**Hand-over after the visit: standard-size metal-gear servo**

The customer sells kits for model helicopters, cars, boats and small robot arms. Their builders strip plastic gears, so they want a position servo with metal gears that fits the mounts already in those kits. They expect to take 200,000 a year.

**Performance**
- Travel of 180 degrees for a pulse of 0.5 to 2.5 ms, repeated every 20 ms.
- If control fails, the shaft may turn no more than 10 degrees past either end.
- 1.27 N m at stall from 6 V up, and 0.42 N m lasting. Supply is 4.8 to 7.2 V.
- 60 degrees in 0.2 s or less at 6 V, unloaded.
- Play at the shaft of 1.5 degrees at most.
- Horns carry their rods at 10 to 25 mm radius. Linkages jam now and then, so it must survive a stall on any of them.

**Fit (given)**
- Panel opening 41 x 20.5 mm. The servo goes in with its lead attached.
- Four 4.5 mm holes on 10 x 49.2 mm, open to the ends by 2.6 mm gaps.
- Output axis on the long centreline, 10.2 mm from the middle.
- Horn spline: 25 teeth, 5.9 mm across, with an M3 centre screw.
- Three-way plug for 0.64 mm pins at 2.54 mm. Lead at least 250 mm.

**Limits**
- 32 mm deep behind the mounting face, and 20 mm in front of it including the shaft.
- 65 g with lead.
- Inside a hull or fuselage, out of direct spray, at -10 to 50 °C, with vibration.

**Maker**

A small-mechanisms factory with moulding, die casting, presswork, sintering, bar turning, milling, gear cutting, heat treatment and electronics assembly. The usual trade suppliers provide motors, sensors, bearings, springs, fasteners, rubber and cable.

---

## What a jammed linkage does

The stall sets the loads on teeth, pins and bearings. At 1.27 N m, a rod on a 25 mm horn pulls with 1,270/25 = 51 N, and on a 10 mm horn with 127 N. That force acts at the top of the shaft, so it loads the bearings as well as the teeth.

A brushed motor 17 mm across and 20 long fits the opening. It gives 7.6 mN m at 2 A. With four meshes at about 90 per cent each, 65 per cent arrives, so the ratio must be 1.27/(0.0076 x 0.65) = 257.

The winding has 2.5 ohms. It could draw 2.4 A at 6 V and more at 7.2 V, so the board holds it to 2 A. Stall torque is then the same at any supply from 6 V up. A jam that lasts would put 2 x 2 x 2.5 = 10 W into the winding, nine times what 0.42 N m does, and burn it out. The controller therefore drops to 0.66 A when the shaft stands still at full current, until it moves again; how soon has to be tested.

## Motor beside the output

In line under the output, the motor would take the place where a sensor can read the shaft directly, and half of the opening would stay empty. I stand it upright at the other end, pinion up. The sensor hangs under the output and the board lies below it. Gears run on a deck above both.

Sensing at the motor would put all the train's play into the position and lose the zero at power-off. A 12 mm potentiometer on the output axis avoids both. Its 220 degrees cover the 190 between stops.

## 258 to 1 in a 20 mm case

Three stages, with less friction, would need about 6.1 to 1 each. On 12-tooth pinions that means 74-tooth wheels, 22 mm across at module 0.3, wider than the case. Nine-tooth pinions would leave (2.19 - 1.52)/2 = 0.33 mm of metal round a 1.5 mm pin. I accept a wall that thin only on the motor's own pinion, which carries 7.6/1.35 = 5.6 N.

Four stages fit: 9 to 49, 12 to 50 and 12 to 50 at module 0.3, then 15 to 41 at module 0.4. The product is 258.

Laid in a row, the third gear pin would fall 19.7 mm from the middle, almost at the end of the case. So the train folds. Gears 1 and 3 share a centre pin, and gear 2 runs on an outer pin between them in the drive.

That outer pin lands 0.6 mm from the motor's axis, above its pinion. Hung from the cover alone, it would have one 1.8 mm bush to keep it upright against 69 N on gear 2's pinion. I carry its foot on a tower moulded over the motor pinion, with a window where the pinion meets wheel 1. Wheel 2 becomes a hat whose drum covers the tower.

## Teeth and pins

The three pinions after the motor's are case-hardened 16MnCr5, because their few teeth work hardest. The motor's pinion, lightly loaded, is brass. Wheels 1 and 2 are free-cutting brass, which runs well on hardened steel and turns and hobs quickly. Sintering suits the volume, but teeth about 0.5 mm thick fill poorly with powder. All gears are turned from bar and hobbed.

The output teeth carry 1,270/8.2 = 155 N. By Lewis that is 155/(3.35 x 0.4 x 0.39) = 297 MPa, against about 310 for brass, with nothing left for the notch at the root. Wheel 3, at 69 N on finer teeth, is close behind. Linkages jam more than once, so the output gear and wheel 3 are 25CrMo4 steel, heat-treated to about 600 MPa yield to cover the notch. They cost more to turn and hob, and the grip of wheel 3 on its pinion's knurl has to be tested in steel. The output gear is blackened and oiled, since its spline stands outside the greased case.

On the centre pin, the 155 N and 69 N push the same way. They bend it by about 400 N mm between bushes 9.15 mm apart: 400/0.33 = 1,200 MPa in a 1.5 mm pin. Hardened needle rollers stand about 1,900.

Each mesh stands 0.02 mm open and one gear of each pair is thinned by 0.04, so that moulded centres do not bind.

## Holding the output shaft

Two MR106 ball bearings, 6 x 10 x 2.5, stand 7.9 mm apart. The lower one hides inside the output gear's collar. Its inner ring sits on a hollow spigot, and the potentiometer's shaft passes up through it. The upper one sits in the top cover. Each is pressed into its moulding by one ring and slips on the gear by the other, so no press force crosses the balls.

With a 10 mm horn, the upper bearing sees 127 x 14.85/7.9 = 239 N from the rod and about 41 N from the teeth. That makes 280 N, against a static rating near 220. On a 14 mm horn the sum is about 212 N. A larger bearing would need a larger boss, and that boss already overhangs wheel 3. With a 10 mm horn turned roughly over the motor, the lower bearing sees up to 112 + 124 = 236 N. The lower must still go up to 6 x 12, with a static rating near 290 N, and the upper to 6 x 13, with at least 340 N. The stop must move outward, since its posts would bar the larger bearing from its seat; room over the wheels and under the stop pin has to be worked out.

A 2 mm steel pin in the output gear, on a 6 mm radius, meets posts in the cover 95 degrees either side of mid-travel. Held there at stall, it presses with 1,270/6 = 212 N; a blow at full speed is harder.

## Three mouldings and four long screws

The case is glass-filled nylon, PA6-GF30. Die-cast aluminium would be stiffer at about twice the density. The middle case holds the deck, tower, spigot, motor pad and sensor pocket. The covers close it from both ends, and the top one holds the upper bearing and the gear pins' upper bushes.

Walls are about 1.0 to 1.2 mm and outer sides draft by half a degree. The widest section, 20.2 x 40.6 at the lower seam, passes the opening of 20.5 x 41. Four 2 x 30 mm screws run from the base through the middle case and reach 4.8 mm into the top cover, where they form their thread. Three brass bushes spread the pin loads in the plastic; the outer pin's foot is pressed straight into the tower.

## Lead, board and wires

The site is out of spray, so there are no seals, only a soft grommet that grips the flat lead. The lead leaves 3 mm above the base, so that the servo can tilt lead first into the panel. The board stops on ribs in the middle case and is held by lips of the bottom cover. Two motor wires and three sensor wires have loops of slack, so the board can come out for service.

## Order of assembly

Pinions go into their wheels first. The middle case takes its bush, pins, gear 1 and the lower bearing, then the potentiometer and motor from below. Gear 2 follows, then the output gear, pushed over the centred sensor blade, then gear 3. The greased train is closed by the top cover.

Upside down, the case takes the soldered board, the grommet, the bottom cover and the screws. The same four screws open it again.

## Check against the brief

- **Travel and stops:** to be tested; 180 degrees, with stops 5 degrees beyond if the posts stand the blow.
- **Stall torque:** 1.27 N m by calculation. Train efficiency and the 2 A limit are to be tested.
- **Lasting 0.42 N m:** to be tested. It takes 2 x 0.42/1.27 = 0.66 A, or 1.1 W in the winding.
- **Speed:** to be tested; 15,000/258 = 58 rpm, or 0.17 s for 60 degrees. That leaves 0.03 s of the 0.2 for run-up, braking and the drag of the greased train.
- **Play:** about 1 degree estimated; to be tested.
- **Stall on 10 to 25 mm horns:** missed below about 14 mm, where the upper bearing passes its static rating. On longer horns, to be tested: the output teeth see 297 MPa against 600, and a lasting jam drops to 0.66 x 0.66 x 2.5 = 1.1 W in the winding. The tests must show that it drops before the motor burns out, and that wheel 3 keeps its grip.
- **Opening with lead attached:** to be tested. Tilted, the case needs an estimated 40.96 of the 41 mm. Moulding tolerance can use up the difference, so the lead must leave lower or the case become shorter.
- **Holes, axis and spline:** met; 4.5 mm holes on 10 x 49.2 mm with 2.6 mm gaps, axis 10.2 mm from the middle, 25 teeth 5.9 mm across with M3, all as given.
- **Depth:** met; 28.4 of 32 mm behind the mounting face and 16.7 of 20 in front.
- **Mass:** 55 g estimated, of which bought parts without cable are about 25; to be weighed.
- **Plug and lead:** met; three sockets at 2.54 mm for 0.64 mm pins, and about 280 mm where at least 250 is asked.
- **Supply and pulse:** to be tested with the firmware.
- **Temperature and vibration:** to be tested.
- **Volume:** moulding, bar turning and hobbing suit 200,000 a year; not costed.

Open points:
- Larger output bearings, and the stop moved outward for them: neither is in the model that follows, and both hold up its release.
- How soon the current drops in a lasting jam: firmware only, so its test holds up sale but not the moulds.
- Room to tilt the case into its opening: the lead's exit or the case's length has to be settled before the moulds are cut.

design.py (build123d, millimetres) builds the pieces and their assembly, and ends with product, the parts list, where each made piece names the folder of its shop programs. Its other words: bodies: what moves as one, the first standing still; joins: how the copies of a body hold; joints: a tree, each at 0 in the pose drawn; couples: gears, screws, belts and cables; cables: drawn only; order: each copy with the way it comes from, and how far; show: about six seconds of the product at work; yearly: how many are made in a year; spec: the ratings, loads, sizes and flows of such a product; drives: what moves each axis. Part 1 of 2:

FILE: design.py
"""Standard-size digital servo with metal gears: 180 degrees, 4.8 to 7.2 V, 1.27 N m at stall from 6 V up."""
from math import acos, cos, pi, radians, sin, tan
from typing import NamedTuple

from build123d import *


class Teeth(NamedTuple):
    """Involute spur teeth."""

    module: float
    count: int
    shift: float = 0
    backlash: float = 0
    pressure_angle: float = 20

    @property
    def pitch_d(self):
        return self.module * self.count

    @property
    def tip_d(self):
        return self.module * (self.count + 2 + 2 * self.shift)

    @property
    def root_d(self):
        return self.module * (self.count - 2.5 + 2 * self.shift)


# Gear train, 258 to 1; the backlash comes off the steel pinions, and off wheel 1
BACKLASH = 0.04
MOTOR_TEETH = Teeth(0.3, 9, 0.4)
WHEEL_1_TEETH = Teeth(0.3, 49, -0.4, BACKLASH)
PINION_TEETH = Teeth(0.3, 12, 0.3, BACKLASH)  # pinions 1 and 2
WHEEL_TEETH = Teeth(0.3, 50, -0.3)  # wheels 2 and 3
PINION_3_TEETH = Teeth(0.4, 15, 0.1, BACKLASH)  # to suit the output gear
OUTPUT_TEETH = Teeth(0.4, 41, -0.1)
SPLINE_D, SPLINE_ROOT_D, SPLINE_COUNT = 5.9, 5.35, 25  # 25T horn spline
SPLINE_VEE, SPLINE_ROOT_W = 100, 0.04  # the angle of a groove, and the flat at its root

# Axes, along the case
OUTPUT_Y = 10.2
CENTRE_ALLOWANCE = 0.02  # each mesh stands open by this, so that it runs free between moulded seats
CENTRE_Y = OUTPUT_Y - (OUTPUT_TEETH.pitch_d + PINION_3_TEETH.pitch_d) / 2 - CENTRE_ALLOWANCE
OUTER_Y = CENTRE_Y - (WHEEL_TEETH.pitch_d + PINION_TEETH.pitch_d) / 2 - CENTRE_ALLOWANCE
MOTOR_Y = CENTRE_Y - (WHEEL_1_TEETH.pitch_d + MOTOR_TEETH.pitch_d) / 2 - CENTRE_ALLOWANCE
TRAVEL = 180
OVERTRAVEL = 5  # to each hard stop

# Case: the standard servo outline, for a 41 x 20.5 cut-out
CASE_W, CASE_L, CASE_R = 20.2, 40.6, 1.0  # at the lower seam
DRAFT = 0.5
BOTTOM_H, MIDDLE_H = 5, 22.3
DECK_Z = BOTTOM_H + MIDDLE_H  # upper seam; heights named _H in the train and top cover count from here
UPPER_INSET = MIDDLE_H * tan(radians(DRAFT))
WALL, RIB = 1.2, 1.0
FIT = 0.05  # play a side where the mouldings locate each other
SEAT_PRESS = 0.05  # interference of the bearings in their moulded seats
LEAD_IN = 0.3
ROOM_CORNER_R, ROOM_FLOOR_R = 0.6, 0.35
BASE_EDGE_R, SEAM_BREAK = 0.8, 0.1

# Case screws
SCREW_X, SCREW_Y = 7.4, 17.6
SCREW_D, SCREW_L, SCREW_PITCH, SCREW_HEAD_D, SCREW_HEAD_H = 2, 30, 0.6, 3.4, 1.4
SCREW_SEAT_Z, SCREW_COUNTERBORE_D, SCREW_CLEAR_D = 2.1, 3.7, 2.2
SCREW_PILOT_D, SCREW_PILOT_DEPTH, SCREW_THREAD_L = 1.7, 7.5, 8
COLUMN_R, SEAT_BOSS_R = 2.0, 2.75
SCREW_PLACES = [(sx * SCREW_X, sy * SCREW_Y) for sy in (-1, 1) for sx in (-1, 1)]

# Top cover
TOP_WALL = 1.05
EAR_H, EAR_T, EAR_W, EAR_SPAN, EAR_R = 1.1, 2.6, 18.8, 54.8, 1.5
MOUNT_D, MOUNT_PITCH_X, MOUNT_PITCH_Y, MOUNT_SLOT_W = 4.5, 10, 49.2, 2.6  # standard servo mount
GUSSET_W, GUSSET_RISE, GUSSET_L, GUSSET_R = 1.0, 1.1, 6.4, 0.4
LEDGE_H, LEDGE_W, LEDGE_END_W, SHOULDER_H = 9.3, 0.6, 0.3, 9.7
HOOD_H, HOOD_W, HOOD_END_Y, HOOD_R, HOOD_BLEND_R, HOOD_CORNER_R = 11.8, 17.7, -14.1, 9.65, 5, 0.6
BULGE_R, BULGE_BLEND_R = 6.2, 1.0
FRAME_H, FRAME_L, FRAME_W, PIP_R = 12.2, 12.6, 1.05, 2
LABEL_H, LABEL_T, LABEL_GAP, LABEL_R = 11.9, 0.15, 0.1, 0.3
LABEL_Y = HOOD_END_Y + FRAME_L / 2
BOSS_D, BOSS_H, CROWN_D, CROWN_H, SHAFT_HOLE_D = 13.2, 13.1, 10.8, 13.8, 6.3
EDGE_R = 0.25
HOOD_WALL = 0.95
CEILING_H = HOOD_H - WALL
OUTPUT_ROOM_R = 8.8
STOP_POST_H, STOP_POST_T, STOP_POST_X, STOP_SEAT_DEPTH, STOP_CORE_D = 7.0, 3.6, 5.3, 0.4, 1.4

# Middle case
DECK_T = 1.5
RIM_H, RIM_T, RIM_GAP = 1.0, 1.0, 6.2
TOWER_D, TOWER_H, TOWER_ROOF_H, TOWER_GAP = 6.6, 5.0, 1.9, 0.2
MOTOR_PAD_W, MOTOR_HUB_D = 4.4, 7.2
CRADLE_GAP, CRADLE_DEPTH = 0.25, 9
SPIGOT_SHOULDER_D, SPIGOT_BORE_D = 6.9, 3.9
POT_WALL_DEPTH = 3

# Compound gears
END_PLAY, END_FLOAT = 0.05, 0.2  # under each gear, and of a whole stack between deck and cover
PRESS, BUSH_PRESS = 0.04, 0.03  # interference of the knurled shafts and bushes
PIN_PRESS, STOP_PRESS = 0.01, 0.02  # and of the outer pin in its tower and the stop pin in its gear
SLIP, RUNNING_PLAY = 0.01, 0.02  # clearance of parts that are pushed together, and of a gear on its pin
BREAK = 0.1  # chamfer on small turned edges
HUB_BORE_D = 2.8  # wheels 1 and 2
WHEEL_1_H, WHEEL_1_T, PINION_1_L = 0.4, 0.9, 1.9
WHEEL_2_H, BRIM_T, DRUM_D, DRUM_L, DRUM_EDGE = 1.9, 0.9, 10.6, 4.3, 0.3
DRUM_BORE_D, DRUM_TOP_T = 8.6, 1.1
PINION_2_L = 3.1
WHEEL_3_T, DISH_D, DISH_DEPTH = 2.2, 12.4, 0.8
WHEEL_3_BORE_D, PINION_3_L = 4.5, 3.8
WHEEL_3_H = WHEEL_1_H + WHEEL_1_T + PINION_1_L + END_PLAY + PINION_3_L
STAKE_D, STAKE_T, THRUST_D, THRUST_L = 5.3, 0.35, 3.8, 2.3
STAKE_STOCK_L = STAKE_T * (STAKE_D**2 - THRUST_D**2) / ((WHEEL_3_BORE_D + PRESS) ** 2 - THRUST_D**2)
MOTOR_PINION_H, MOTOR_PINION_L = -0.9, 2.4

# Pins (needle rollers DIN 5402) and bushes
PIN_D = 1.5
PIN_BORE_D, BUSH_BORE_D, PIN_SEAT_D = PIN_D + RUNNING_PLAY, PIN_D + SLIP, PIN_D - PIN_PRESS
CENTRE_PIN_L, OUTER_PIN_L, PIN_FLOAT = 13.8, 7.8, 0.3
BUSH_D, BUSH_L, BUSH_BOSS_D, BUSH_PROUD = 3.2, 1.8, 5.4, 0.2
DECK_BUSH_H = WHEEL_1_H - 2 * END_PLAY - BUSH_L
COVER_BUSH_H = WHEEL_3_H + THRUST_L + END_FLOAT - 2 * END_PLAY
CENTRE_PIN_H, OUTER_PIN_H = (COVER_BUSH_H + BUSH_L - PIN_FLOAT - length for length in (CENTRE_PIN_L, OUTER_PIN_L))

# Output: ball bearings MR106, 25T horn spline, M3 horn screw
BEARING_BORE, BEARING_D, BEARING_W = 6, 10, 2.5
INNER_RING_D, OUTER_RING_BORE, BALL_D, BALL_COUNT, CAGE_W = 7.1, 8.9, 1.2, 10, 0.5
BALL_CIRCLE_D, BALL_PLAY = (BEARING_BORE + BEARING_D) / 2, 0.01
LOWER_BEARING_H, UPPER_BEARING_H = 1.7, 9.6
RELIEF_D, RELIEF_DEPTH = 8.8, 0.3  # clears the inner ring
COLLAR_D, COLLAR_L, OUTPUT_FACE, TOOTH_CHAMFER, OUTPUT_TOP_H = 12, 1.5, 3.4, 0.25, 17.8
SHAFT_SHOULDER_D, SPLINE_L, SPLINE_CHAMFER, NECK_D, NECK_L = 6.5, 3.3, 0.3, 5.3, 1.0
HORN_SCREW_D, HORN_SINK_D = 3, 3.8
HORN_THREAD_L, HORN_DRILL_D, HORN_DRILL_L, DRILL_POINT = 5, 2.5, 6.5, 118
SLOT_L, STOP_PIN_D, STOP_PIN_R = 4.9, 2, 6
SLOT_DEPTH, STOP_PIN_L, STOP_PIN_DEPTH = 2.4, 4, 2
STOP_PIN_H = LOWER_BEARING_H + COLLAR_L + OUTPUT_FACE - STOP_PIN_DEPTH
OUTPUT_L = OUTPUT_TOP_H - LOWER_BEARING_H
# Each bearing is pressed into its moulding by one ring, and its other ring slips on the output gear
SPIGOT_D, COVER_SEAT_D = BEARING_BORE + SEAT_PRESS, BEARING_D - SEAT_PRESS
GEAR_SEAT_D, SHAFT_SEAT_D = BEARING_D + SLIP, BEARING_BORE - SLIP  # H7 and g6
SHAFT_SHOULDER_Z = UPPER_BEARING_H - END_FLOAT - LOWER_BEARING_H
STOP_HOLE_D = STOP_PIN_D - STOP_PRESS

# Motor
MOTOR_D, MOTOR_L, MOTOR_FACE_H, MOTOR_SHAFT_D = 17, 20, -3.8, 1.5
MOTOR_NOSE_D, MOTOR_NOSE_L, MOTOR_TAIL_D, MOTOR_TAIL_L = 4.5, 1.2, 5, 1.2
MOTOR_SCREW_X, MOTOR_SCREW_D, MOTOR_SCREW_L, MOTOR_THREAD_L = 5.5, 2, 6, 3
MOTOR_SCREW_HEAD_D, MOTOR_SCREW_HEAD_H, MOTOR_EDGE_R = 4, 1.6, 0.6
MOTOR_TAG_X, MOTOR_TAG_W, MOTOR_TAG_L, TAG_T = 6, 1.6, 1.7, 0.3
NOSE_PRESS = 0.02  # interference of the nose at the mouth of its drafted seat
KNURL_L = 1.8  # straight knurl on the shaft, which cuts into the pinion

# Potentiometer
POT_D, POT_L, POT_SHAFT_D, POT_BLADE_T, POT_BLADE_L = 12, 5, 3.5, 1.6, 2.6
BLADE_PRESS = 0.04  # interference of the nylon blade in the output gear's slot
SLOT_W = POT_BLADE_T - BLADE_PRESS
POT_NOSE_D, POT_NOSE_L = 5, 1.0
POT_LUG_W, POT_LUG_L = 2, 1.0
POT_TAG_PITCH, POT_TAG_Y, POT_TAG_W, POT_TAG_L = 2.5, 3, 1.2, 2.5
POT_SCREW_R, POT_SCREW_ANGLE, POT_SCREW_L, POT_WASHER_D, POT_WASHER_T = 8.1, 40, 5, 6, 0.5
POT_BOSS_D, POT_NIP, POT_PILOT_DEPTH = 4, 0.1, 5.5  # the bosses end short by the nip, so the heads clamp the body
POT_SCREW_PLACES = [(side * POT_SCREW_R * sin(radians(POT_SCREW_ANGLE)), OUTPUT_Y - POT_SCREW_R * cos(radians(POT_SCREW_ANGLE))) for side in (-1, 1)]

# Board, with its wire pads: it lies in the mouth of the middle case, on the bottom cover's lips
BOARD_W, BOARD_START_Y, BOARD_END_Y, BOARD_T, BOARD_R, BOARD_Z = 17.4, -0.8, 18.6, 1.0, 0.6, 7.2
BOARD_GAP, BOARD_RIB_YS, BOARD_RIB_REACH, GUIDE_REACH = 0.15, (1.2, 13.2), 0.9, 1.6
GUIDE_Y = BOARD_START_Y - BOARD_GAP - RIB / 2
BOARD_NOTCH_X, BOARD_NOTCH_Y = SCREW_X - COLUMN_R - BOARD_GAP, SCREW_Y - COLUMN_R - BOARD_GAP
POWER_HOLE_D, SIGNAL_HOLE_D = 0.9, 0.6
LEAD_PADS = [(x, 13.8) for x in (2.2, 0, -2.2)]  # ground, supply, signal
MOTOR_PADS = [(x, 1.2) for x in (-1.9, 1.9)]
POT_PADS = [(x, 0.8) for x in (-7, -5.3, -3.6)]  # ground, wiper, 3.3 V
LIP_T, END_LIP_W, SIDE_LIP_L = 0.8, 1.6, 2

# Lead, grommet and JR plug (three sockets at 2.54 for 0.64 square pins)
CORE_D, MOTOR_WIRE_D, POT_WIRE_D = 1.4, 1.0, 0.8
LEAD_Z = 3  # low, so that the case tilts lead first into its cut-out
NOTCH_W, NOTCH_H = 5.8, 2.2  # between the bottom cover and the tongue of the middle case
NOTCH_Z, TONGUE_L = LEAD_Z - NOTCH_H / 2, BOTTOM_H - LEAD_Z - NOTCH_H / 2
NECK_SQUEEZE, LEAD_GRIP = 0.3, 0.1  # of the grommet in its notch, and on the lead
POT_WIRE_LOOP, MOTOR_WIRE_LOOP, MOTOR_WIRE_X = 2.5, 3, 7.3  # radii and place of the slack that lets the board come out
GROMMET_LIP, GROMMET_FLANGE_L, GROMMET_NOSE_L, GROMMET_R = 0.4, 1.0, 3.5, 0.6
GROMMET_NECK_L, GROMMET_Y = WALL + 2 * FIT, CASE_L / 2 - WALL - FIT
PLUG_W, PLUG_T, PLUG_L, PLUG_PITCH, PLUG_KEY = 8, 2.6, 14, 2.54, 0.5
PLUG_POCKET, PLUG_NOSE, PLUG_PIN_HOLE, PLUG_WINDOW_L = 1.8, 1.0, 1.0, 3
CONTACT_L, CONTACT_PIN, CONTACT_CRIMP_L = 11, 0.64, 4
PLUG_AT, PLUG_HEADING = (-31.5, 52), 38
# The coiled lead's middle core: x, y, z, and the ribbon's roll from flat to on edge
LEAD_PATH = [
    (1, 31, 3, 145), (3.5, 37, 2.4, 105), (8, 44, 2.2, 90), (10, 53, 2.2, 90), (7, 62, 2.2, 90), (0.5, 67, 2.2, 90),
    (-7, 67, 2.2, 90), (-14.5, 63, 2.2, 90), (-19, 56, 2.2, 90), (-20, 47, 2.2, 90), (-16.5, 39.5, 3, 90), (-9.5, 36, 6.5, 90),
    (-2.5, 38.5, 12, 110), (-0.5, 44.5, 16, 130), (-2, 51, 18, 130), (-4.5, 58, 19, 115), (-9.5, 63, 18, 100), (-15, 61.5, 16, 90),
    (-18.5, 56, 13, 90), (-20.5, 49, 10.5, 90), (-20.5, 40, 9.5, 90), (-15, 32, 9.5, 90), (-6, 30, 10, 90), (2.5, 33.5, 9, 90),
    (8.5, 42.5, 7, 90), (11, 52, 6.8, 90), (9, 63, 6.8, 90), (2.5, 69.5, 6.8, 90), (-5, 70, 6.8, 90), (-12.5, 67, 6.2, 90),
]

UP = (Align.CENTER, Align.CENTER, Align.MIN)
DOWN = (Align.CENTER, Align.CENTER, Align.MAX)


def level(z):
    return Plane.XY.offset(z)


def polar(r, angle):
    return r * cos(angle), r * sin(angle)


def edges_at(builder, z):
    return builder.edges().filter_by(lambda e: all(abs(e.position_at(t).Z - z) < 1e-4 for t in (0, 0.4, 1)))


def rim_at(builder, z, d):
    return edges_at(builder, z).filter_by(GeomType.CIRCLE).filter_by(lambda e: abs(2 * e.radius - d) < 0.06)


def drafted(outline, height, angle=DRAFT):
    """The outline drawn up, or down for a negative height, narrowing by the angle."""
    way = Vector(0, 0, 1 if height > 0 else -1)
    with BuildPart(mode=Mode.PRIVATE) as prism:
        extrude(outline, abs(height), dir=way)
        sides = prism.faces().filter_by(lambda f: abs(f.normal_at().Z) < 0.1)
        draft(sides, Plane(outline.face().center(), z_dir=way), angle)
    return prism.part


def room(outline, depth):
    """The hollow that a core leaves: drafted, with a rounded floor."""
    with BuildPart(mode=Mode.PRIVATE) as hollow:
        add(drafted(outline, depth))
        fillet(edges_at(hollow, outline.face().center().Z + depth), ROOM_FLOOR_R)
    return hollow.part


def disc(z, y, d):
    with BuildSketch(level(z), mode=Mode.PRIVATE) as outline:
        with Locations((0, y)):
            Circle(d / 2)
    return outline.sketch


def block(z, x, y, w, l):
    with BuildSketch(level(z), mode=Mode.PRIVATE) as outline:
        with Locations((x, y)):
            Rectangle(w, l)
    return outline.sketch


def case_outline(z, inset=0.0):
    with BuildSketch(level(z), mode=Mode.PRIVATE) as outline:
        RectangleRounded(CASE_W - 2 * inset, CASE_L - 2 * inset, max(CASE_R - inset, CASE_R / 2))
    return outline.sketch


def corner_columns(z, r, inset=WALL / 2):
    """Four columns of radius r round the case screws, running out into the walls."""
    with BuildSketch(level(z), mode=Mode.PRIVATE) as outline:
        with GridLocations(2 * SCREW_X + CASE_W, 2 * SCREW_Y + CASE_W, 2, 2):
            RectangleRounded(CASE_W + 2 * r, CASE_W + 2 * r, r)
        Rectangle(CASE_W - 2 * inset, CASE_L - 2 * inset, mode=Mode.INTERSECT)
    return outline.sketch.faces()


def room_outline(z, inset, column_r):
    """The inside of a moulding, between its corner columns."""
    with BuildSketch(level(z), mode=Mode.PRIVATE) as outline:
        Rectangle(CASE_W - 2 * inset, CASE_L - 2 * inset)
        with GridLocations(2 * SCREW_X + CASE_W, 2 * SCREW_Y + CASE_W, 2, 2):
            RectangleRounded(CASE_W + 2 * column_r, CASE_W + 2 * column_r, column_r, mode=Mode.SUBTRACT)
        fillet(outline.vertices().filter_by(lambda v: abs(v.X) > CASE_W / 2 - inset - FIT or abs(v.Y) > CASE_L / 2 - inset - FIT), ROOM_CORNER_R)
    return outline.sketch


def hood_outline(z, inset=0.0):
    """The raised part of the top cover: straight over the gears, round at the output."""
    with BuildSketch(level(z), mode=Mode.PRIVATE) as outline:
        with Locations((0, HOOD_END_Y + inset)):
            RectangleRounded(HOOD_W - 2 * inset, OUTPUT_Y - HOOD_END_Y, HOOD_CORNER_R, align=(Align.CENTER, Align.MIN))
        with Locations(Location((0, OUTPUT_Y), -90)):
            Circle(HOOD_R - inset)
        fillet(outline.vertices().filter_by(lambda v: 0 < v.Y < OUTPUT_Y - 1), HOOD_BLEND_R + inset)
    return outline.sketch


def tooth_outline(teeth, z):
    """A gear's section, with one tooth on +x."""
    alpha = radians(teeth.pressure_angle)
    base, root, tip = teeth.pitch_d / 2 * cos(alpha), teeth.root_d / 2, teeth.tip_d / 2
    thickness = teeth.module * (pi / 2 + 2 * teeth.shift * tan(alpha)) - teeth.backlash

    def half_angle(r):
        roll = acos(min(base / r, 1))
        return thickness / teeth.pitch_d + tan(alpha) - alpha - tan(roll) + roll

    foot, step = max(base, root), 2 * pi / teeth.count
    flank = (foot, (foot + tip) / 2, tip)
    with BuildSketch(level(z), mode=Mode.PRIVATE) as outline:
        with BuildLine():
            for at in (k * step for k in range(teeth.count)):
                for side in (-1, 1):
                    ThreePointArc(*[polar(r, at + side * half_angle(r)) for r in flank])
                    if foot > root:
                        Line(*[polar(r, at + side * half_angle(foot)) for r in (root, foot)])
                ThreePointArc(*[polar(tip, at + side * half_angle(tip)) for side in (-1, 0, 1)])
                ThreePointArc(*[polar(root, a) for a in (at + half_angle(foot), at + step / 2, at + step - half_angle(foot))])
        make_face()
    return outline.sketch


def grommet_notch():
    """From inside the bottom cover's end wall outward."""
    return drafted(block(NOTCH_Z, 0, CASE_L - 2 * WALL, NOTCH_W, CASE_L), BOTTOM_H - NOTCH_Z, -DRAFT)


def make_bottom_cover():
    """Origin: the middle of the base."""
    inner_x, inner_y = CASE_W / 2 - WALL, CASE_L / 2 - WALL
    column_x = SCREW_X - COLUMN_R
    with BuildPart() as cover:
        add(drafted(case_outline(BOTTOM_H), -BOTTOM_H))
        fillet(edges_at(cover, 0), BASE_EDGE_R)
        add(room(room_outline(BOTTOM_H, WALL, COLUMN_R), WALL - BOTTOM_H), mode=Mode.SUBTRACT)
        # Seats of the screw heads
        extrude(corner_columns(WALL, SEAT_BOSS_R), SCREW_SEAT_Z + RIB - WALL)
        # Lips that enter the middle case and carry the board
        with BuildPart():
            for side in (-1, 1):
                lips = [block(WALL, side * inner_x, y, 2 * (LIP_T + FIT), SIDE_LIP_L) for y in BOARD_RIB_YS]
                lips += [block(WALL, side * column_x, end * inner_y, 2 * END_LIP_W, 2 * (LIP_T + FIT)) for end in (-1, 1)]
                for lip in lips:
                    add(drafted(lip, BOARD_Z - WALL))
            with BuildPart(mode=Mode.INTERSECT) as envelope:
                extrude(room_outline(BOTTOM_H, WALL + FIT, COLUMN_R + FIT), BOARD_Z - BOTTOM_H)
                chamfer(edges_at(envelope, BOARD_Z), LEAD_IN)
                extrude(case_outline(WALL, WALL / 2), BOTTOM_H - WALL)
        add(grommet_notch(), mode=Mode.SUBTRACT)
        with Locations(*SCREW_PLACES):
            Cylinder(SCREW_COUNTERBORE_D / 2, SCREW_SEAT_Z, align=UP, mode=Mode.SUBTRACT)
            Cylinder(SCREW_CLEAR_D / 2, BOTTOM_H, align=UP, mode=Mode.SUBTRACT)
    return cover.part


def screw_passage(z, length):
    """Half of a case screw's hole, widening from z toward the end of the middle case."""
    return drafted(disc(z, 0, SCREW_CLEAR_D), length, -DRAFT)


def pinion_room():
    """The hollow under the tower, whose mouth centres the motor's nose."""
    return drafted(disc(MOTOR_FACE_H, MOTOR_Y, MOTOR_NOSE_D - NOSE_PRESS), TOWER_ROOF_H - MOTOR_FACE_H)


def wheel_1_room():
    return drafted(disc(0, CENTRE_Y, WHEEL_1_TEETH.tip_d + 2 * TOWER_GAP), TOWER_H, -DRAFT)


def make_middle_case():
    """Origin: the middle of the gear deck."""
    inner_x, room_h = CASE_W / 2 - WALL, MIDDLE_H - DECK_T
    cradle_r, cradle_y = MOTOR_D / 2 + CRADLE_GAP, GUIDE_Y - RIB / 2
    rib_end, boss_end = BOARD_Z + BOARD_T + BOARD_GAP - DECK_Z, POT_NIP - POT_L - DECK_T
    rim_inset = UPPER_INSET + TOP_WALL + FIT
    with BuildPart() as case:
        add(drafted(case_outline(-MIDDLE_H), MIDDLE_H))
        add(room(room_outline(-MIDDLE_H, WALL, COLUMN_R), room_h), mode=Mode.SUBTRACT)
        chamfer(edges_at(case, -MIDDLE_H).filter_by(lambda e: abs((e @ 0.5).X) > inner_x + FIT or abs((e @ 0.5).Y) > CASE_L / 2 - FIT), SEAM_BREAK)
        chamfer(case.faces().sort_by(Axis.Z)[0].inner_wires()[0].edges(), LEAD_IN)
        chamfer(edges_at(case, 0), SEAM_BREAK)
        # Ribs that the board stops on, and guides for its edge at the motor
        for side in (-1, 1):
            for y in BOARD_RIB_YS:
                add(drafted(block(rib_end, side * (inner_x - BOARD_RIB_REACH / 4), y, 1.5 * BOARD_RIB_REACH, RIB), -DECK_T - rib_end, -DRAFT))
            with BuildPart() as guide:
                add(drafted(block(LEAD_IN - MIDDLE_H, side * (inner_x + LEAD_IN - GUIDE_REACH / 2), GUIDE_Y, GUIDE_REACH + 2 * LEAD_IN, RIB), room_h - LEAD_IN, -DRAFT))
                chamfer(edges_at(guide, LEAD_IN - MIDDLE_H).sort_by(Axis.Y)[-1], LEAD_IN)
        # Tongue that closes the grommet's notch
        with BuildPart() as tongue:
            extrude(block(LEAD_IN - MIDDLE_H, 0, (CASE_L - WALL) / 2, NOTCH_W - 2 * FIT, WALL), -LEAD_IN - TONGUE_L)
            chamfer(edges_at(tongue, -MIDDLE_H - TONGUE_L).filter_by(Axis.Y), 2 * BREAK)
        # Partition round the motor
        with BuildSketch(level(-DECK_T), mode=Mode.PRIVATE) as cradle:
            with Locations(Location((0, MOTOR_Y), -90)):
                Circle(cradle_r + RIB)
            with Locations((0, cradle_y)):
                Rectangle(CASE_W, CASE_L, align=(Align.CENTER, Align.MAX), mode=Mode.SUBTRACT)
                Rectangle(CASE_W - 2 * RIB, RIB, align=(Align.CENTER, Align.MIN))
            with Locations(Location((0, MOTOR_Y), -90)):
                Circle(cradle_r, mode=Mode.SUBTRACT)
        add(drafted(cradle.sketch, -CRADLE_DEPTH))
        # Pad for the motor's face
        with BuildSketch(level(MOTOR_FACE_H)):
            with Locations((0, MOTOR_Y)):
                SlotCenterToCenter(2 * MOTOR_SCREW_X, MOTOR_PAD_W)
                Circle(MOTOR_HUB_D / 2)
        extrude(amount=-DECK_T - MOTOR_FACE_H)
        # Pocket for the potentiometer, notched for its lug
        with BuildSketch(level(-DECK_T)):
            with Locations((0, OUTPUT_Y)):
                Circle(POT_D / 2 + FIT + RIB)
                Circle(POT_D / 2 + FIT, mode=Mode.SUBTRACT)
                Rectangle(POT_LUG_W + 2 * FIT, POT_D, align=(Align.CENTER, Align.MAX), mode=Mode.SUBTRACT)
        extrude(amount=-POT_WALL_DEPTH)
        # Bosses for the screws that clamp it
        boss, pilot = drafted(disc(boss_end, 0, POT_BOSS_D), POT_L - POT_NIP, -DRAFT), drafted(disc(boss_end, 0, SCREW_PILOT_D), POT_PILOT_DEPTH)
        with Locations(*POT_SCREW_PLACES):
            add(boss)
            add(pilot, mode=Mode.SUBTRACT)
        chamfer(rim_at(case, boss_end, SCREW_PILOT_D), 2 * BREAK)
        # Rim that locates the top cover
        with BuildPart() as rim:
            extrude(room_outline(0, rim_inset, COLUMN_R + FIT), RIM_H)
            chamfer(edges_at(rim, RIM_H), LEAD_IN)
            extrude(block(0, 0, 0, CASE_W - 2 * (rim_inset + RIM_T), CASE_L - 2 * (rim_inset + RIM_T)), RIM_H, mode=Mode.SUBTRACT)
            extrude(block(0, 0, CENTRE_Y, CASE_W, RIM_GAP), RIM_H, mode=Mode.SUBTRACT)
        # Tower that carries the outer pin over the motor pinion
        with BuildPart():
            add(drafted(disc(0, OUTER_Y, TOWER_D), TOWER_H))
            add(wheel_1_room(), mode=Mode.SUBTRACT)
        add(pinion_room(), mode=Mode.SUBTRACT)
        chamfer(rim_at(case, MOTOR_FACE_H, MOTOR_NOSE_D), BREAK)
        extrude(disc(OUTER_PIN_H, OUTER_Y, PIN_SEAT_D), TOWER_H, mode=Mode.SUBTRACT)
        chamfer(rim_at(case, TOWER_H, PIN_SEAT_D), BREAK)
        # Seat of the centre pin and its bush
        bush_top = DECK_BUSH_H + BUSH_L
        extrude(disc(MOTOR_FACE_H, CENTRE_Y, BUSH_BOSS_D), bush_top - BUSH_PROUD - MOTOR_FACE_H)
        extrude(disc(DECK_BUSH_H, CENTRE_Y, BUSH_D - BUSH_PRESS), BUSH_L, mode=Mode.SUBTRACT)
        extrude(disc(CENTRE_PIN_H, CENTRE_Y, PIN_D + FIT), BUSH_L, mode=Mode.SUBTRACT)
        # Hollow spigot for the lower bearing MR106
        spigot_top = LOWER_BEARING_H + BEARING_W - BREAK
        extrude(disc(0, OUTPUT_Y, SPIGOT_SHOULDER_D), LOWER_BEARING_H)
        extrude(disc(0, OUTPUT_Y, SPIGOT_D), spigot_top)
        chamfer(rim_at(case, spigot_top, SPIGOT_D), LEAD_IN)
        add(drafted(disc(-DECK_T, OUTPUT_Y, SPIGOT_BORE_D), DECK_T + spigot_top), mode=Mode.SUBTRACT)
        extrude(disc(-DECK_T, OUTPUT_Y, POT_NOSE_D + 2 * FIT), POT_NOSE_L + BREAK, mode=Mode.SUBTRACT)
        # Holes for the motor screws and case screws
        with Locations(*[(side * MOTOR_SCREW_X, MOTOR_Y, MOTOR_FACE_H) for side in (-1, 1)]):
            Cylinder(SCREW_CLEAR_D / 2, -MOTOR_FACE_H, align=UP, mode=Mode.SUBTRACT)
        passages = [screw_passage(-MIDDLE_H / 2, way * MIDDLE_H / 2) for way in (-1, 1)]
        with Locations(*SCREW_PLACES):
            add(passages, mode=Mode.SUBTRACT)
    return case.part


def bulge_outline(z):
    """The hood's straight end with the bulge over gear 2."""
    with BuildSketch(level(z), mode=Mode.PRIVATE) as outline:
        with Locations((0, LABEL_Y)):
            RectangleRounded(HOOD_W, FRAME_L, HOOD_CORNER_R)
        with Locations(Location((0, OUTER_Y), 90)):
            Circle(BULGE_R)
        fillet(outline.vertices().filter_by(lambda v: v.Y < OUTER_Y and abs(v.X) < BULGE_R), BULGE_BLEND_R)
    return outline.sketch


def make_top_cover():
    """Origin: the middle of the seam face."""
    ledge_inset = UPPER_INSET + (LEDGE_H - EAR_H) * tan(radians(DRAFT))
    room_h, hood_foot = SHOULDER_H - WALL, LEDGE_H - 2 * EDGE_R
    ear_top, end_y = EAR_H + EAR_T, CASE_L / 2 - UPPER_INSET
    stop_ahead, stop_x = polar(STOP_PIN_R, radians(TRAVEL / 2 + OVERTRAVEL))
    stop_y = OUTPUT_Y + stop_ahead - STOP_PIN_D / 2
    with BuildPart() as cover:
        extrude(case_outline(0, UPPER_INSET), EAR_H)
        chamfer(edges_at(cover, 0), SEAM_BREAK)
        add(drafted(case_outline(EAR_H, UPPER_INSET), LEDGE_H - EAR_H))
        fillet(edges_at(cover, LEDGE_H), EDGE_R)
        with BuildSketch(level(LEDGE_H)):
            RectangleRounded(CASE_W - 2 * (ledge_inset + LEDGE_W), CASE_L - 2 * (ledge_inset + LEDGE_END_W), CASE_R / 2)
        extrude(amount=SHOULDER_H - LEDGE_H)
        fillet(edges_at(cover, SHOULDER_H), EDGE_R)
        # Hood over the gears, with the bulge over gear 2
        for outline in (hood_outline(hood_foot), bulge_outline(hood_foot)):
            with BuildPart() as raised:
                extrude(outline, HOOD_H - hood_foot)
                fillet(edges_at(raised, HOOD_H), EDGE_R / 2)
        # Blend from the shoulder into the bulge and the hood's end
        with BuildPart() as blend:
            extrude(case_outline(LEDGE_H), SHOULDER_H - LEDGE_H)
            extrude(bulge_outline(SHOULDER_H), 2 * EDGE_R)
            fillet(edges_at(blend, SHOULDER_H).filter_by(lambda e: abs((e @ 0.5).X) < HOOD_W / 2 + FIT and abs((e @ 0.5).Y) < -OUTER_Y + BULGE_R + FIT), EDGE_R)
            extrude(block(LEDGE_H, 0, HOOD_END_Y, HOOD_W - HOOD_CORNER_R / 2, BULGE_R), HOOD_H - LEDGE_H, mode=Mode.INTERSECT)
        # Label frame, and the pip over the centre pin
        with BuildPart() as frame:
            with BuildSketch(level(hood_foot)):
                with Locations((0, LABEL_Y)):
                    RectangleRounded(HOOD_W, FRAME_L, HOOD_CORNER_R)
                with Locations(Location((0, CENTRE_Y), -90)):
                    Circle(PIP_R)
            extrude(amount=FRAME_H - hood_foot)
            fillet(edges_at(frame, FRAME_H), EDGE_R)
        with BuildSketch(level(LABEL_H)):
            with Locations((0, LABEL_Y)):
                RectangleRounded(HOOD_W - 2 * FRAME_W, FRAME_L - 2 * FRAME_W, LABEL_R)
        extrude(amount=FRAME_H - LABEL_H, mode=Mode.SUBTRACT)
        # Stepped boss round the shaft
        for d, top in ((BOSS_D, BOSS_H), (CROWN_D, CROWN_H)):
            extrude(disc(HOOD_H, OUTPUT_Y, d), top - HOOD_H)
            fillet(rim_at(cover, top, d), EDGE_R)
        fillet(rim_at(cover, HOOD_H, BOSS_D) + rim_at(cover, BOSS_H, CROWN_D), EDGE_R)
        # Slotted ears and their gussets
        with BuildSketch(level(EAR_H)):
            RectangleRounded(EAR_W, EAR_SPAN, EAR_R)
            with GridLocations(MOUNT_PITCH_X, MOUNT_PITCH_Y, 2, 2):
                Circle(MOUNT_D / 2, mode=Mode.SUBTRACT)
            with GridLocations(MOUNT_PITCH_X, EAR_SPAN, 2, 2):
                Rectangle(MOUNT_SLOT_W, EAR_SPAN - MOUNT_PITCH_Y, mode=Mode.SUBTRACT)
        extrude(amount=EAR_T)
        with BuildPart() as gusset:
            with BuildSketch(Plane.YZ):
                slope = [(end_y + GUSSET_L, ear_top - EAR_T / 2), (end_y + GUSSET_L, ear_top - FIT), (end_y - TOP_WALL / 2, ear_top + GUSSET_RISE), (end_y - TOP_WALL / 2, ear_top - EAR_T / 2)]
                Polygon(*slope, align=None)
            extrude(amount=GUSSET_W / 2, both=True)
            fillet(gusset.edges().sort_by(SortBy.LENGTH)[-2:], GUSSET_R)
            mirror(about=Plane.XZ)
        # Gear room
        add(room(room_outline(0, UPPER_INSET + TOP_WALL, COLUMN_R), room_h), mode=Mode.SUBTRACT)
        add(drafted(disc(0, OUTPUT_Y, 2 * OUTPUT_ROOM_R), room_h), mode=Mode.SUBTRACT)
        for outline in (hood_outline(room_h, HOOD_WALL), disc(room_h, OUTER_Y, 2 * (BULGE_R - RIB))):
            extrude(outline, CEILING_H - room_h, mode=Mode.SUBTRACT)
        # Cored posts, with a seat where the stop pin meets them
        post_w, post_l = HOOD_W / 2 + BREAK - STOP_POST_X, STOP_POST_T + STOP_SEAT_DEPTH
        with BuildPart():
            for side in (-1, 1):
                with BuildSketch(level(CEILING_H), mode=Mode.PRIVATE) as post:
                    with Locations((side * (STOP_POST_X + post_w / 2), stop_y - STOP_POST_T)):
                        Rectangle(post_w, post_l, align=(Align.CENTER, Align.MIN))
                    with Locations((side * stop_x, stop_y + STOP_PIN_D / 2 + FIT)):
                        Circle(STOP_PIN_D / 2 + FIT, mode=Mode.SUBTRACT)
                    with Locations((side * (STOP_POST_X + post_w / 2), stop_y - STOP_POST_T / 2)):
                        Circle(STOP_CORE_D / 2, mode=Mode.SUBTRACT)
                add(drafted(post.sketch, STOP_POST_H - CEILING_H))
            with BuildPart(mode=Mode.INTERSECT):
                extrude(case_outline(0, LEDGE_W), hood_foot)
                extrude(hood_outline(0, HOOD_WALL / 2), HOOD_H)
        # Seats of the pin bushes
        for y in (CENTRE_Y, OUTER_Y):
            extrude(disc(COVER_BUSH_H + BUSH_PROUD, y, BUSH_BOSS_D), CEILING_H - COVER_BUSH_H)
            extrude(disc(COVER_BUSH_H, y, BUSH_D - BUSH_PRESS), BUSH_L, mode=Mode.SUBTRACT)
        # Seat of the upper bearing MR106
        extrude(disc(UPPER_BEARING_H, OUTPUT_Y, BEARING_D + 2 * WALL), CEILING_H - UPPER_BEARING_H)
        for d, depth in ((COVER_SEAT_D, BEARING_W), (RELIEF_D, BEARING_W + RELIEF_DEPTH), (SHAFT_HOLE_D, CROWN_H)):
            extrude(disc(UPPER_BEARING_H, OUTPUT_Y, d), depth, mode=Mode.SUBTRACT)
        chamfer(rim_at(cover, UPPER_BEARING_H, COVER_SEAT_D), LEAD_IN)
        # Pilot holes of the case screws
        pilot = drafted(disc(0, 0, SCREW_PILOT_D), SCREW_PILOT_DEPTH)
        with Locations(*SCREW_PLACES):
            add(pilot, mode=Mode.SUBTRACT)
        chamfer(rim_at(cover, 0, SCREW_PILOT_D), LEAD_IN)
    return cover.part


def make_label():
    with BuildPart() as label:
        with BuildSketch():
            RectangleRounded(HOOD_W - 2 * (FRAME_W + LABEL_GAP), FRAME_L - 2 * (FRAME_W + LABEL_GAP), LABEL_R)
        extrude(amount=LABEL_T)
    return label.part


def make_grommet():
    """Drawn free, before the case squeezes it. Origin: on the lead, at the inner end of the neck."""
    outer_w, outer_h = NOTCH_W + 2 * GROMMET_LIP, NOTCH_H + 2 * GROMMET_LIP
    with BuildPart() as grommet:
        for start, length in ((-GROMMET_FLANGE_L, GROMMET_FLANGE_L), (GROMMET_NECK_L, GROMMET_NOSE_L)):
            with BuildSketch(Plane.XZ.offset(-start)):
                RectangleRounded(outer_w, outer_h, GROMMET_R)
            extrude(amount=-length)
        chamfer(grommet.faces().sort_by(Axis.Y)[-1].edges(), LEAD_IN)
        Box(NOTCH_W, GROMMET_NECK_L, NOTCH_H + NECK_SQUEEZE, align=(Align.CENTER, Align.MIN, Align.CENTER))
        with BuildSketch(Plane.XZ.offset(GROMMET_FLANGE_L)):
            SlotOverall(3 * CORE_D, CORE_D - LEAD_GRIP)
        extrude(amount=-GROMMET_FLANGE_L - GROMMET_NECK_L - GROMMET_NOSE_L, mode=Mode.SUBTRACT)
        chamfer(grommet.faces().sort_by(Axis.Y)[-1].inner_wires()[0].edges(), 2 * BREAK)
    return grommet.part


def make_pin_bush():
    """Knurled outside."""
    with BuildPart() as bush:
        Cylinder(BUSH_D / 2, BUSH_L, align=UP)
        chamfer(bush.edges().filter_by(GeomType.CIRCLE), 2 * BREAK)
        Hole(BUSH_BORE_D / 2)
        chamfer(rim_at(bush, BUSH_L, BUSH_BORE_D), 2 * BREAK)
    return bush.part


def make_motor_pinion():
    with BuildPart() as pinion:
        extrude(tooth_outline(MOTOR_TEETH, 0), MOTOR_PINION_L)
        Hole(MOTOR_SHAFT_D / 2)
    return pinion.part


def make_wheel_1():
    with BuildPart() as wheel:
        extrude(tooth_outline(WHEEL_1_TEETH, 0), WHEEL_1_T)
        Hole(HUB_BORE_D / 2)
        chamfer(rim_at(wheel, WHEEL_1_T, HUB_BORE_D), BREAK)
    return wheel.part


def make_wheel_2():
    """A hat: the drum stands over the tower."""
    with BuildPart() as wheel:
        extrude(tooth_outline(WHEEL_TEETH, 0), BRIM_T)
        Cylinder(DRUM_D / 2, DRUM_L, align=UP)
        fillet(rim_at(wheel, DRUM_L, DRUM_D), DRUM_EDGE)
        Cylinder(DRUM_BORE_D / 2, DRUM_L - DRUM_TOP_T, align=UP, mode=Mode.SUBTRACT)
        Hole(HUB_BORE_D / 2)
        chamfer(rim_at(wheel, DRUM_L, HUB_BORE_D), BREAK)
    return wheel.part


def make_wheel_3():
    with BuildPart() as wheel:
        extrude(tooth_outline(WHEEL_TEETH, 0), WHEEL_3_T)
        extrude(disc(WHEEL_3_T, 0, DISH_D), -DISH_DEPTH, mode=Mode.SUBTRACT)
        Hole(WHEEL_3_BORE_D / 2)
        chamfer(rim_at(wheel, 0, WHEEL_3_BORE_D), BREAK)
    return wheel.part


def spigot_pinion(face, spigot_l):
    """Teeth above the origin, and below it a knurled spigot for the wheel."""
    with BuildPart() as pinion:
        extrude(tooth_outline(PINION_TEETH, 0), face)
        Cylinder((HUB_BORE_D + PRESS) / 2, spigot_l, align=DOWN)
        chamfer(rim_at(pinion, -spigot_l, HUB_BORE_D + PRESS), BREAK)
        Hole(PIN_BORE_D / 2)
    return pinion.part


def make_pinion_1():
    return spigot_pinion(PINION_1_L, WHEEL_1_T + END_PLAY)


def make_pinion_2():
    return spigot_pinion(PINION_2_L, DRUM_TOP_T + END_PLAY)


def make_pinion_3(staked=True):
    """Teeth below the origin; above it a knurled spigot, whose rim is staked over wheel 3."""
    spigot_d, web = WHEEL_3_BORE_D + PRESS, WHEEL_3_T - DISH_DEPTH
    with BuildPart() as pinion:
        extrude(tooth_outline(PINION_3_TEETH, -PINION_3_L), PINION_3_L)
        Cylinder(THRUST_D / 2, THRUST_L, align=UP)
        Cylinder(spigot_d / 2, web if staked else web + STAKE_STOCK_L, align=UP)
        if staked:
            extrude(disc(web, 0, STAKE_D), STAKE_T)
        Hole(PIN_BORE_D / 2)
    return pinion.part


def spline_groove():
    """The corners of the spline's groove on +x, from crest to crest."""
    root, tip = SPLINE_ROOT_D / 2, SPLINE_D / 2
    mouth = SPLINE_ROOT_W / 2 + (tip - root) * tan(radians(SPLINE_VEE / 2))
    return [(tip, -mouth), (root, -SPLINE_ROOT_W / 2), (root, SPLINE_ROOT_W / 2), (tip, mouth)]


def make_output_gear():
    """Origin: the collar's underside. The stop pin stands on +x."""
    gear_top, tip_r = COLLAR_L + OUTPUT_FACE, OUTPUT_TEETH.tip_d / 2
    spline_foot, floor = OUTPUT_L - SPLINE_L, BEARING_W + RELIEF_DEPTH
    with BuildPart() as gear:
        Cylinder(COLLAR_D / 2, COLLAR_L, align=UP)
        extrude(tooth_outline(OUTPUT_TEETH, COLLAR_L), OUTPUT_FACE)
        with BuildSketch(Plane.XZ):
            with Locations((tip_r, COLLAR_L), (tip_r, gear_top)):
                RegularPolygon(TOOTH_CHAMFER, 4)
        revolve(axis=Axis.Z, mode=Mode.SUBTRACT)
        # Shaft: shoulder, seat of the upper bearing MR106, neck and 25T spline
        extrude(disc(gear_top, 0, SHAFT_SHOULDER_D), SHAFT_SHOULDER_Z - gear_top)
        extrude(disc(SHAFT_SHOULDER_Z, 0, SHAFT_SEAT_D), spline_foot - NECK_L - SHAFT_SHOULDER_Z)
        chamfer(rim_at(gear, spline_foot - NECK_L, SHAFT_SEAT_D), 2 * BREAK)
        extrude(disc(spline_foot, 0, NECK_D), -NECK_L)
        extrude(disc(spline_foot, 0, SPLINE_D), SPLINE_L)
        chamfer(rim_at(gear, OUTPUT_L, SPLINE_D), SPLINE_CHAMFER)
        with BuildSketch(level(spline_foot)):
            with PolarLocations(0, SPLINE_COUNT):
                Polygon((SPLINE_D, 0), *reversed(spline_groove()), align=None)
        extrude(amount=SPLINE_L, mode=Mode.SUBTRACT)
        # M3 for the horn screw
        with BuildSketch(Plane.XZ.shift_origin((0, 0, OUTPUT_L))):
            thread_r, drill_r, sink_r = HORN_SCREW_D / 2, HORN_DRILL_D / 2, HORN_SINK_D / 2
            Polygon((0, 0), (0, -HORN_DRILL_L - drill_r / tan(radians(DRILL_POINT / 2))), (drill_r, -HORN_DRILL_L), (drill_r, -HORN_THREAD_L),
                    (thread_r, -HORN_THREAD_L), (thread_r, thread_r - sink_r), (sink_r, 0), align=None)
        revolve(axis=Axis.Z, mode=Mode.SUBTRACT)
        # Seat of the lower bearing MR106, and the slot for the potentiometer's blade
        Cylinder(GEAR_SEAT_D / 2, BEARING_W, align=UP, mode=Mode.SUBTRACT)
        chamfer(rim_at(gear, 0, GEAR_SEAT_D), 2 * BREAK)
        Cylinder(RELIEF_D / 2, floor, align=UP, mode=Mode.SUBTRACT)
        with BuildSketch(level(floor)):
            SlotOverall(SLOT_L, SLOT_W)
        extrude(amount=SLOT_DEPTH, mode=Mode.SUBTRACT)
        # Hole of the stop pin, which ends above the bearing
        with Locations((STOP_PIN_R, 0, gear_top - STOP_PIN_DEPTH)):
            Cylinder(STOP_HOLE_D / 2, STOP_PIN_DEPTH, align=UP, mode=Mode.SUBTRACT)
            Cone(0, STOP_HOLE_D / 2, STOP_HOLE_D / 2 / tan(radians(DRILL_POINT / 2)), align=DOWN, mode=Mode.SUBTRACT)
    return gear.part


def make_pin(d, length):
    with BuildPart() as pin:
        Cylinder(d / 2, length, align=UP)
        chamfer(pin.edges().filter_by(GeomType.CIRCLE), d / 10)
    return pin.part


def make_bearing_ring(outer_d, bore):
    with BuildPart() as ring:
        Cylinder(outer_d / 2, BEARING_W, align=UP)
        Hole(bore / 2)
        chamfer(ring.edges().filter_by(GeomType.CIRCLE), BREAK)
        with Locations((0, 0, BEARING_W / 2)):
            Torus(BALL_CIRCLE_D / 2, BALL_D / 2 + BALL_PLAY, mode=Mode.SUBTRACT)
    return ring.part


def make_bearing_balls():
    with BuildPart() as balls:
        with BuildSketch(level(BEARING_W / 2)):
            Circle((BALL_CIRCLE_D + CAGE_W) / 2)
            Circle((BALL_CIRCLE_D - CAGE_W) / 2, mode=Mode.SUBTRACT)
        extrude(amount=CAGE_W / 2, both=True)
        with Locations((0, 0, BEARING_W / 2)):
            with PolarLocations(BALL_CIRCLE_D / 2, BALL_COUNT):
                Sphere(BALL_D / 2)
    return balls.part


def make_motor():
    """Origin: the middle of the front face."""
    with BuildPart() as motor:
        Cylinder(MOTOR_D / 2, MOTOR_L, align=DOWN)
        fillet(motor.edges().filter_by(GeomType.CIRCLE), MOTOR_EDGE_R)
        Cylinder(MOTOR_NOSE_D / 2, MOTOR_NOSE_L, align=UP)
        chamfer(rim_at(motor, MOTOR_NOSE_L, MOTOR_NOSE_D), LEAD_IN)
        extrude(disc(-MOTOR_L, 0, MOTOR_TAIL_D), -MOTOR_TAIL_L)
        fillet(rim_at(motor, -MOTOR_L - MOTOR_TAIL_L, MOTOR_TAIL_D), MOTOR_EDGE_R)
        for side in (-1, 1):
            extrude(block(-MOTOR_L, side * MOTOR_TAG_X, 0, TAG_T, MOTOR_TAG_W), -MOTOR_TAG_L)
        with GridLocations(2 * MOTOR_SCREW_X, 0, 2, 1):
            Cylinder(MOTOR_SCREW_D / 2, MOTOR_THREAD_L, align=DOWN, mode=Mode.SUBTRACT)
        extrude(disc(-MOTOR_L, 0, MOTOR_SHAFT_D + FIT), MOTOR_L + MOTOR_NOSE_L, mode=Mode.SUBTRACT)
    return motor.part


def make_motor_shaft():
    with BuildPart() as shaft:
        extrude(disc(-MOTOR_L, 0, MOTOR_SHAFT_D), MOTOR_L + MOTOR_PINION_H + MOTOR_PINION_L - MOTOR_FACE_H)
        chamfer(shaft.edges().filter_by(GeomType.CIRCLE), BREAK)
        extrude(disc(MOTOR_PINION_H - MOTOR_FACE_H, 0, MOTOR_SHAFT_D + PRESS), KNURL_L)
    return shaft.part

def make_potentiometer():
    """Origin: the middle of the face that lies against the deck."""
    with BuildPart() as pot:
        Cylinder(POT_D / 2, POT_L, align=DOWN)
        chamfer(rim_at(pot, 0, POT_D), LEAD_IN)
        Cylinder(POT_NOSE_D / 2, POT_NOSE_L, align=UP)
        extrude(block(-LEAD_IN, 0, -POT_D / 2, POT_LUG_W, 2 * POT_LUG_L), LEAD_IN - POT_WALL_DEPTH)
        for k in (-1, 0, 1):
            extrude(block(-POT_L, k * POT_TAG_PITCH, POT_TAG_Y, POT_TAG_W, TAG_T), -POT_TAG_L)
        extrude(disc(POT_NOSE_L, 0, POT_SHAFT_D + FIT), -POT_L, mode=Mode.SUBTRACT)
    return pot.part


def make_potentiometer_shaft():
    """Moulded nylon; its blade is tight in the output gear's slot."""
    top = DECK_T + LOWER_BEARING_H + BEARING_W + RELIEF_DEPTH + SLOT_DEPTH - LEAD_IN
    with BuildPart() as shaft:
        extrude(disc(POT_NOSE_L - POT_L, 0, POT_SHAFT_D), top + POT_L - POT_NOSE_L)
        for side in (-1, 1):
            extrude(block(top, 0, side * (POT_BLADE_T + POT_SHAFT_D) / 2, POT_SHAFT_D, POT_SHAFT_D), -POT_BLADE_L, mode=Mode.SUBTRACT)
        chamfer(edges_at(shaft, top).filter_by(GeomType.LINE), LEAD_IN)
    return shaft.part


def make_board():
    """Origin: on the underside, over the middle of the case."""
    with BuildPart() as board:
        with BuildSketch() as outline:
            with Locations((0, BOARD_START_Y)):
                Rectangle(BOARD_W, BOARD_END_Y - BOARD_START_Y, align=(Align.CENTER, Align.MIN))
            with Locations((0, BOARD_NOTCH_Y + CASE_W / 2)):
                with GridLocations(2 * BOARD_NOTCH_X + CASE_W, 0, 2, 1):
                    Rectangle(CASE_W, CASE_W, mode=Mode.SUBTRACT)
            fillet(outline.vertices(), BOARD_R)
            with Locations(*LEAD_PADS, *MOTOR_PADS):
                Circle(POWER_HOLE_D / 2, mode=Mode.SUBTRACT)
            with Locations(*POT_PADS):
                Circle(SIGNAL_HOLE_D / 2, mode=Mode.SUBTRACT)
        extrude(amount=BOARD_T)
    return board.part


def make_pan_screw(d, length, head_d, head_h, washer_d=None):
    """Cross-recessed; origin under the head."""
    with BuildPart() as screw:
        Cylinder(head_d / 2, head_h, align=UP)
        fillet(rim_at(screw, head_h, head_d), head_h / 2)
        if washer_d:
            Cylinder(washer_d / 2, POT_WASHER_T, align=UP)
        Cylinder(d / 2, length, align=DOWN)
        chamfer(rim_at(screw, -length, d), d / 8)
        with BuildPart(mode=Mode.SUBTRACT):
            with Locations((0, 0, head_h)):
                Cone(d / 5, d / 2, d / 2, align=DOWN)
                with GridLocations(d * 5 / 4, d * 5 / 4, 2, 2):
                    Box(d, d, d, mode=Mode.SUBTRACT)
    return screw.part


def make_plug():
    """On edge, mouth at the origin, the lead toward +x."""
    along = (Align.MIN, Align.CENTER, Align.CENTER)
    with BuildPart() as plug:
        Box(PLUG_L, PLUG_T, PLUG_W, align=along)
        chamfer(plug.edges().filter_by(Axis.X).group_by(Axis.Y)[-1], PLUG_KEY)
        for z in (-PLUG_PITCH, 0, PLUG_PITCH):
            with Locations((0, 0, z)):
                Box(PLUG_NOSE, PLUG_PIN_HOLE, PLUG_PIN_HOLE, align=along, mode=Mode.SUBTRACT)
            with Locations((PLUG_NOSE, 0, z)):
                Box(PLUG_L, PLUG_POCKET, PLUG_POCKET, align=along, mode=Mode.SUBTRACT)
            with Locations((PLUG_WINDOW_L, -PLUG_T / 2, z)):
                Box(PLUG_WINDOW_L, PLUG_T, CORE_D, align=along, mode=Mode.SUBTRACT)
    return plug.part


def make_plug_contact():
    along = (Align.MIN, Align.CENTER, Align.CENTER)
    with BuildPart() as contact:
        Box(CONTACT_L, PLUG_POCKET, PLUG_POCKET, align=along)
        Box(CONTACT_L - CONTACT_CRIMP_L, CONTACT_PIN, CONTACT_PIN, align=along, mode=Mode.SUBTRACT)
    return contact.part


def on_axis(y, height, turn=0):
    return Location((0, y, DECK_Z + height), (0, 0, turn))


def facing(teeth, way, gap=False):
    """The turn that sets a tooth, or a gap, toward +y (way 1) or -y (way -1)."""
    return 90 * way + (180 / teeth.count if gap else 0)


PLUG_PLACE = Location((*PLUG_AT, PLUG_W / 2), (0, 0, PLUG_HEADING))
BEARING_PLACES = [on_axis(OUTPUT_Y, h) for h in (LOWER_BEARING_H, UPPER_BEARING_H)]

if __name__ == "__main__":
    bush, contact = make_pin_bush(), make_plug_contact()
    outer_ring, inner_ring = make_bearing_ring(BEARING_D, OUTER_RING_BORE), make_bearing_ring(INNER_RING_D, BEARING_BORE)
    balls = make_bearing_balls()
    case_screw = make_pan_screw(SCREW_D, SCREW_L, SCREW_HEAD_D, SCREW_HEAD_H)
    motor_screw = make_pan_screw(MOTOR_SCREW_D, MOTOR_SCREW_L, MOTOR_SCREW_HEAD_D, MOTOR_SCREW_HEAD_H)
    pot_screw = make_pan_screw(SCREW_D, POT_SCREW_L, SCREW_HEAD_D, SCREW_HEAD_H + POT_WASHER_T, POT_WASHER_D)
    assembly = Compound(children=[
        Location((0, 0, DECK_Z)) * make_middle_case(),  # Middle case-1
        Location((0, 0, DECK_Z)) * make_top_cover(),  # Top cover-1
        Location((0, 0, 0)) * make_bottom_cover(),  # Bottom cover-1
        on_axis(LABEL_Y, LABEL_H) * make_label(),  # Label-1
        on_axis(CENTRE_Y, DECK_BUSH_H) * bush,  # Pin bush-1
        *[on_axis(y, COVER_BUSH_H + BUSH_L) * Rot(180, 0, 0) * bush for y in (CENTRE_Y, OUTER_Y)],  # Pin bush
        on_axis(CENTRE_Y, CENTRE_PIN_H) * make_pin(PIN_D, CENTRE_PIN_L),  # Centre pin-1
        on_axis(OUTER_Y, OUTER_PIN_H) * make_pin(PIN_D, OUTER_PIN_L),  # Outer pin-1
        on_axis(MOTOR_Y, MOTOR_FACE_H) * make_motor(),  # Motor-1
        on_axis(MOTOR_Y, MOTOR_FACE_H) * make_motor_shaft(),  # Motor shaft-1
        *[Location((side * MOTOR_SCREW_X, MOTOR_Y, DECK_Z)) * motor_screw for side in (-1, 1)],  # Motor screw
        on_axis(MOTOR_Y, MOTOR_PINION_H, facing(MOTOR_TEETH, 1)) * make_motor_pinion(),  # Motor pinion-1
        on_axis(CENTRE_Y, WHEEL_1_H, facing(WHEEL_1_TEETH, -1, gap=True)) * make_wheel_1(),  # Wheel 1-1
        on_axis(CENTRE_Y, WHEEL_1_H + WHEEL_1_T, facing(PINION_TEETH, -1)) * make_pinion_1(),  # Pinion 1-1
        on_axis(OUTER_Y, WHEEL_2_H, facing(WHEEL_TEETH, 1, gap=True)) * make_wheel_2(),  # Wheel 2-1
        on_axis(OUTER_Y, WHEEL_2_H + DRUM_L, facing(PINION_TEETH, 1)) * make_pinion_2(),  # Pinion 2-1
        on_axis(CENTRE_Y, WHEEL_3_H, facing(WHEEL_TEETH, -1, gap=True)) * make_wheel_3(),  # Wheel 3-1
        on_axis(CENTRE_Y, WHEEL_3_H, facing(PINION_3_TEETH, 1)) * make_pinion_3(),  # Pinion 3-1
        on_axis(OUTPUT_Y, LOWER_BEARING_H, 90) * make_output_gear(),  # Output gear-1
        on_axis(OUTPUT_Y + STOP_PIN_R, STOP_PIN_H) * make_pin(STOP_PIN_D, STOP_PIN_L),  # Stop pin-1
        *[place * outer_ring for place in BEARING_PLACES],  # Bearing outer ring
        *[place * balls for place in BEARING_PLACES],  # Bearing balls
        *[place * inner_ring for place in BEARING_PLACES],  # Bearing inner ring
        on_axis(OUTPUT_Y, -DECK_T) * make_potentiometer(),  # Potentiometer-1
        on_axis(OUTPUT_Y, -DECK_T, 90) * make_potentiometer_shaft(),  # Potentiometer shaft-1
        *[Location((x, y, DECK_Z - DECK_T - POT_L), (180, 0, 0)) * pot_screw for x, y in POT_SCREW_PLACES],  # Potentiometer screw
        Location((0, 0, BOARD_Z)) * make_board(),  # Board-1
        Location((0, GROMMET_Y, LEAD_Z)) * make_grommet(),  # Grommet-1
        *[Location((x, y, SCREW_SEAT_Z), (180, 0, 0)) * case_screw for x, y in SCREW_PLACES],  # Case screw
        PLUG_PLACE * make_plug(),  # Plug-1
        *[PLUG_PLACE * Pos(PLUG_NOSE, 0, k * PLUG_PITCH) * contact for k in (-1, 0, 1)],  # Plug contact
    ])


def lead_core(k):
    """Core k of the ribbon (-1 ground, 0 supply, 1 signal), from its pad through the grommet to its contact."""
    pad_x, pad_y = LEAD_PADS[k + 1]
    nose_y = GROMMET_Y + GROMMET_NECK_L + GROMMET_NOSE_L
    route = [["case", [pad_x, pad_y, BOARD_Z], [0, 0, -1]]]
    route += [["case", [-k * CORE_D, y, LEAD_Z], [0, 1, 0]] for y in (GROMMET_Y - GROMMET_FLANGE_L, nose_y)]
    mouth, crimp = [(PLUG_PLACE * Pos(x, 0, k * PLUG_PITCH)).position for x in (PLUG_L, PLUG_NOSE + CONTACT_L)]
    middle = [Vector(0, nose_y, LEAD_Z), *[Vector(p[:3]) for p in LEAD_PATH], (PLUG_PLACE * Pos(PLUG_L, 0, 0)).position]
    for before, here, after, (*_, roll) in zip(middle, middle[1:], middle[2:], LEAD_PATH):
        ahead = (after - before).normalized()
        right = ahead.cross(Vector(0, 0, 1)).normalized()
        across = right * cos(radians(roll)) + right.cross(ahead) * sin(radians(roll))
        route.append(["case", list(here + across * k * CORE_D), list(ahead)])
    return route + [["case", list(p), list((crimp - mouth).normalized())] for p in (mouth, crimp)]
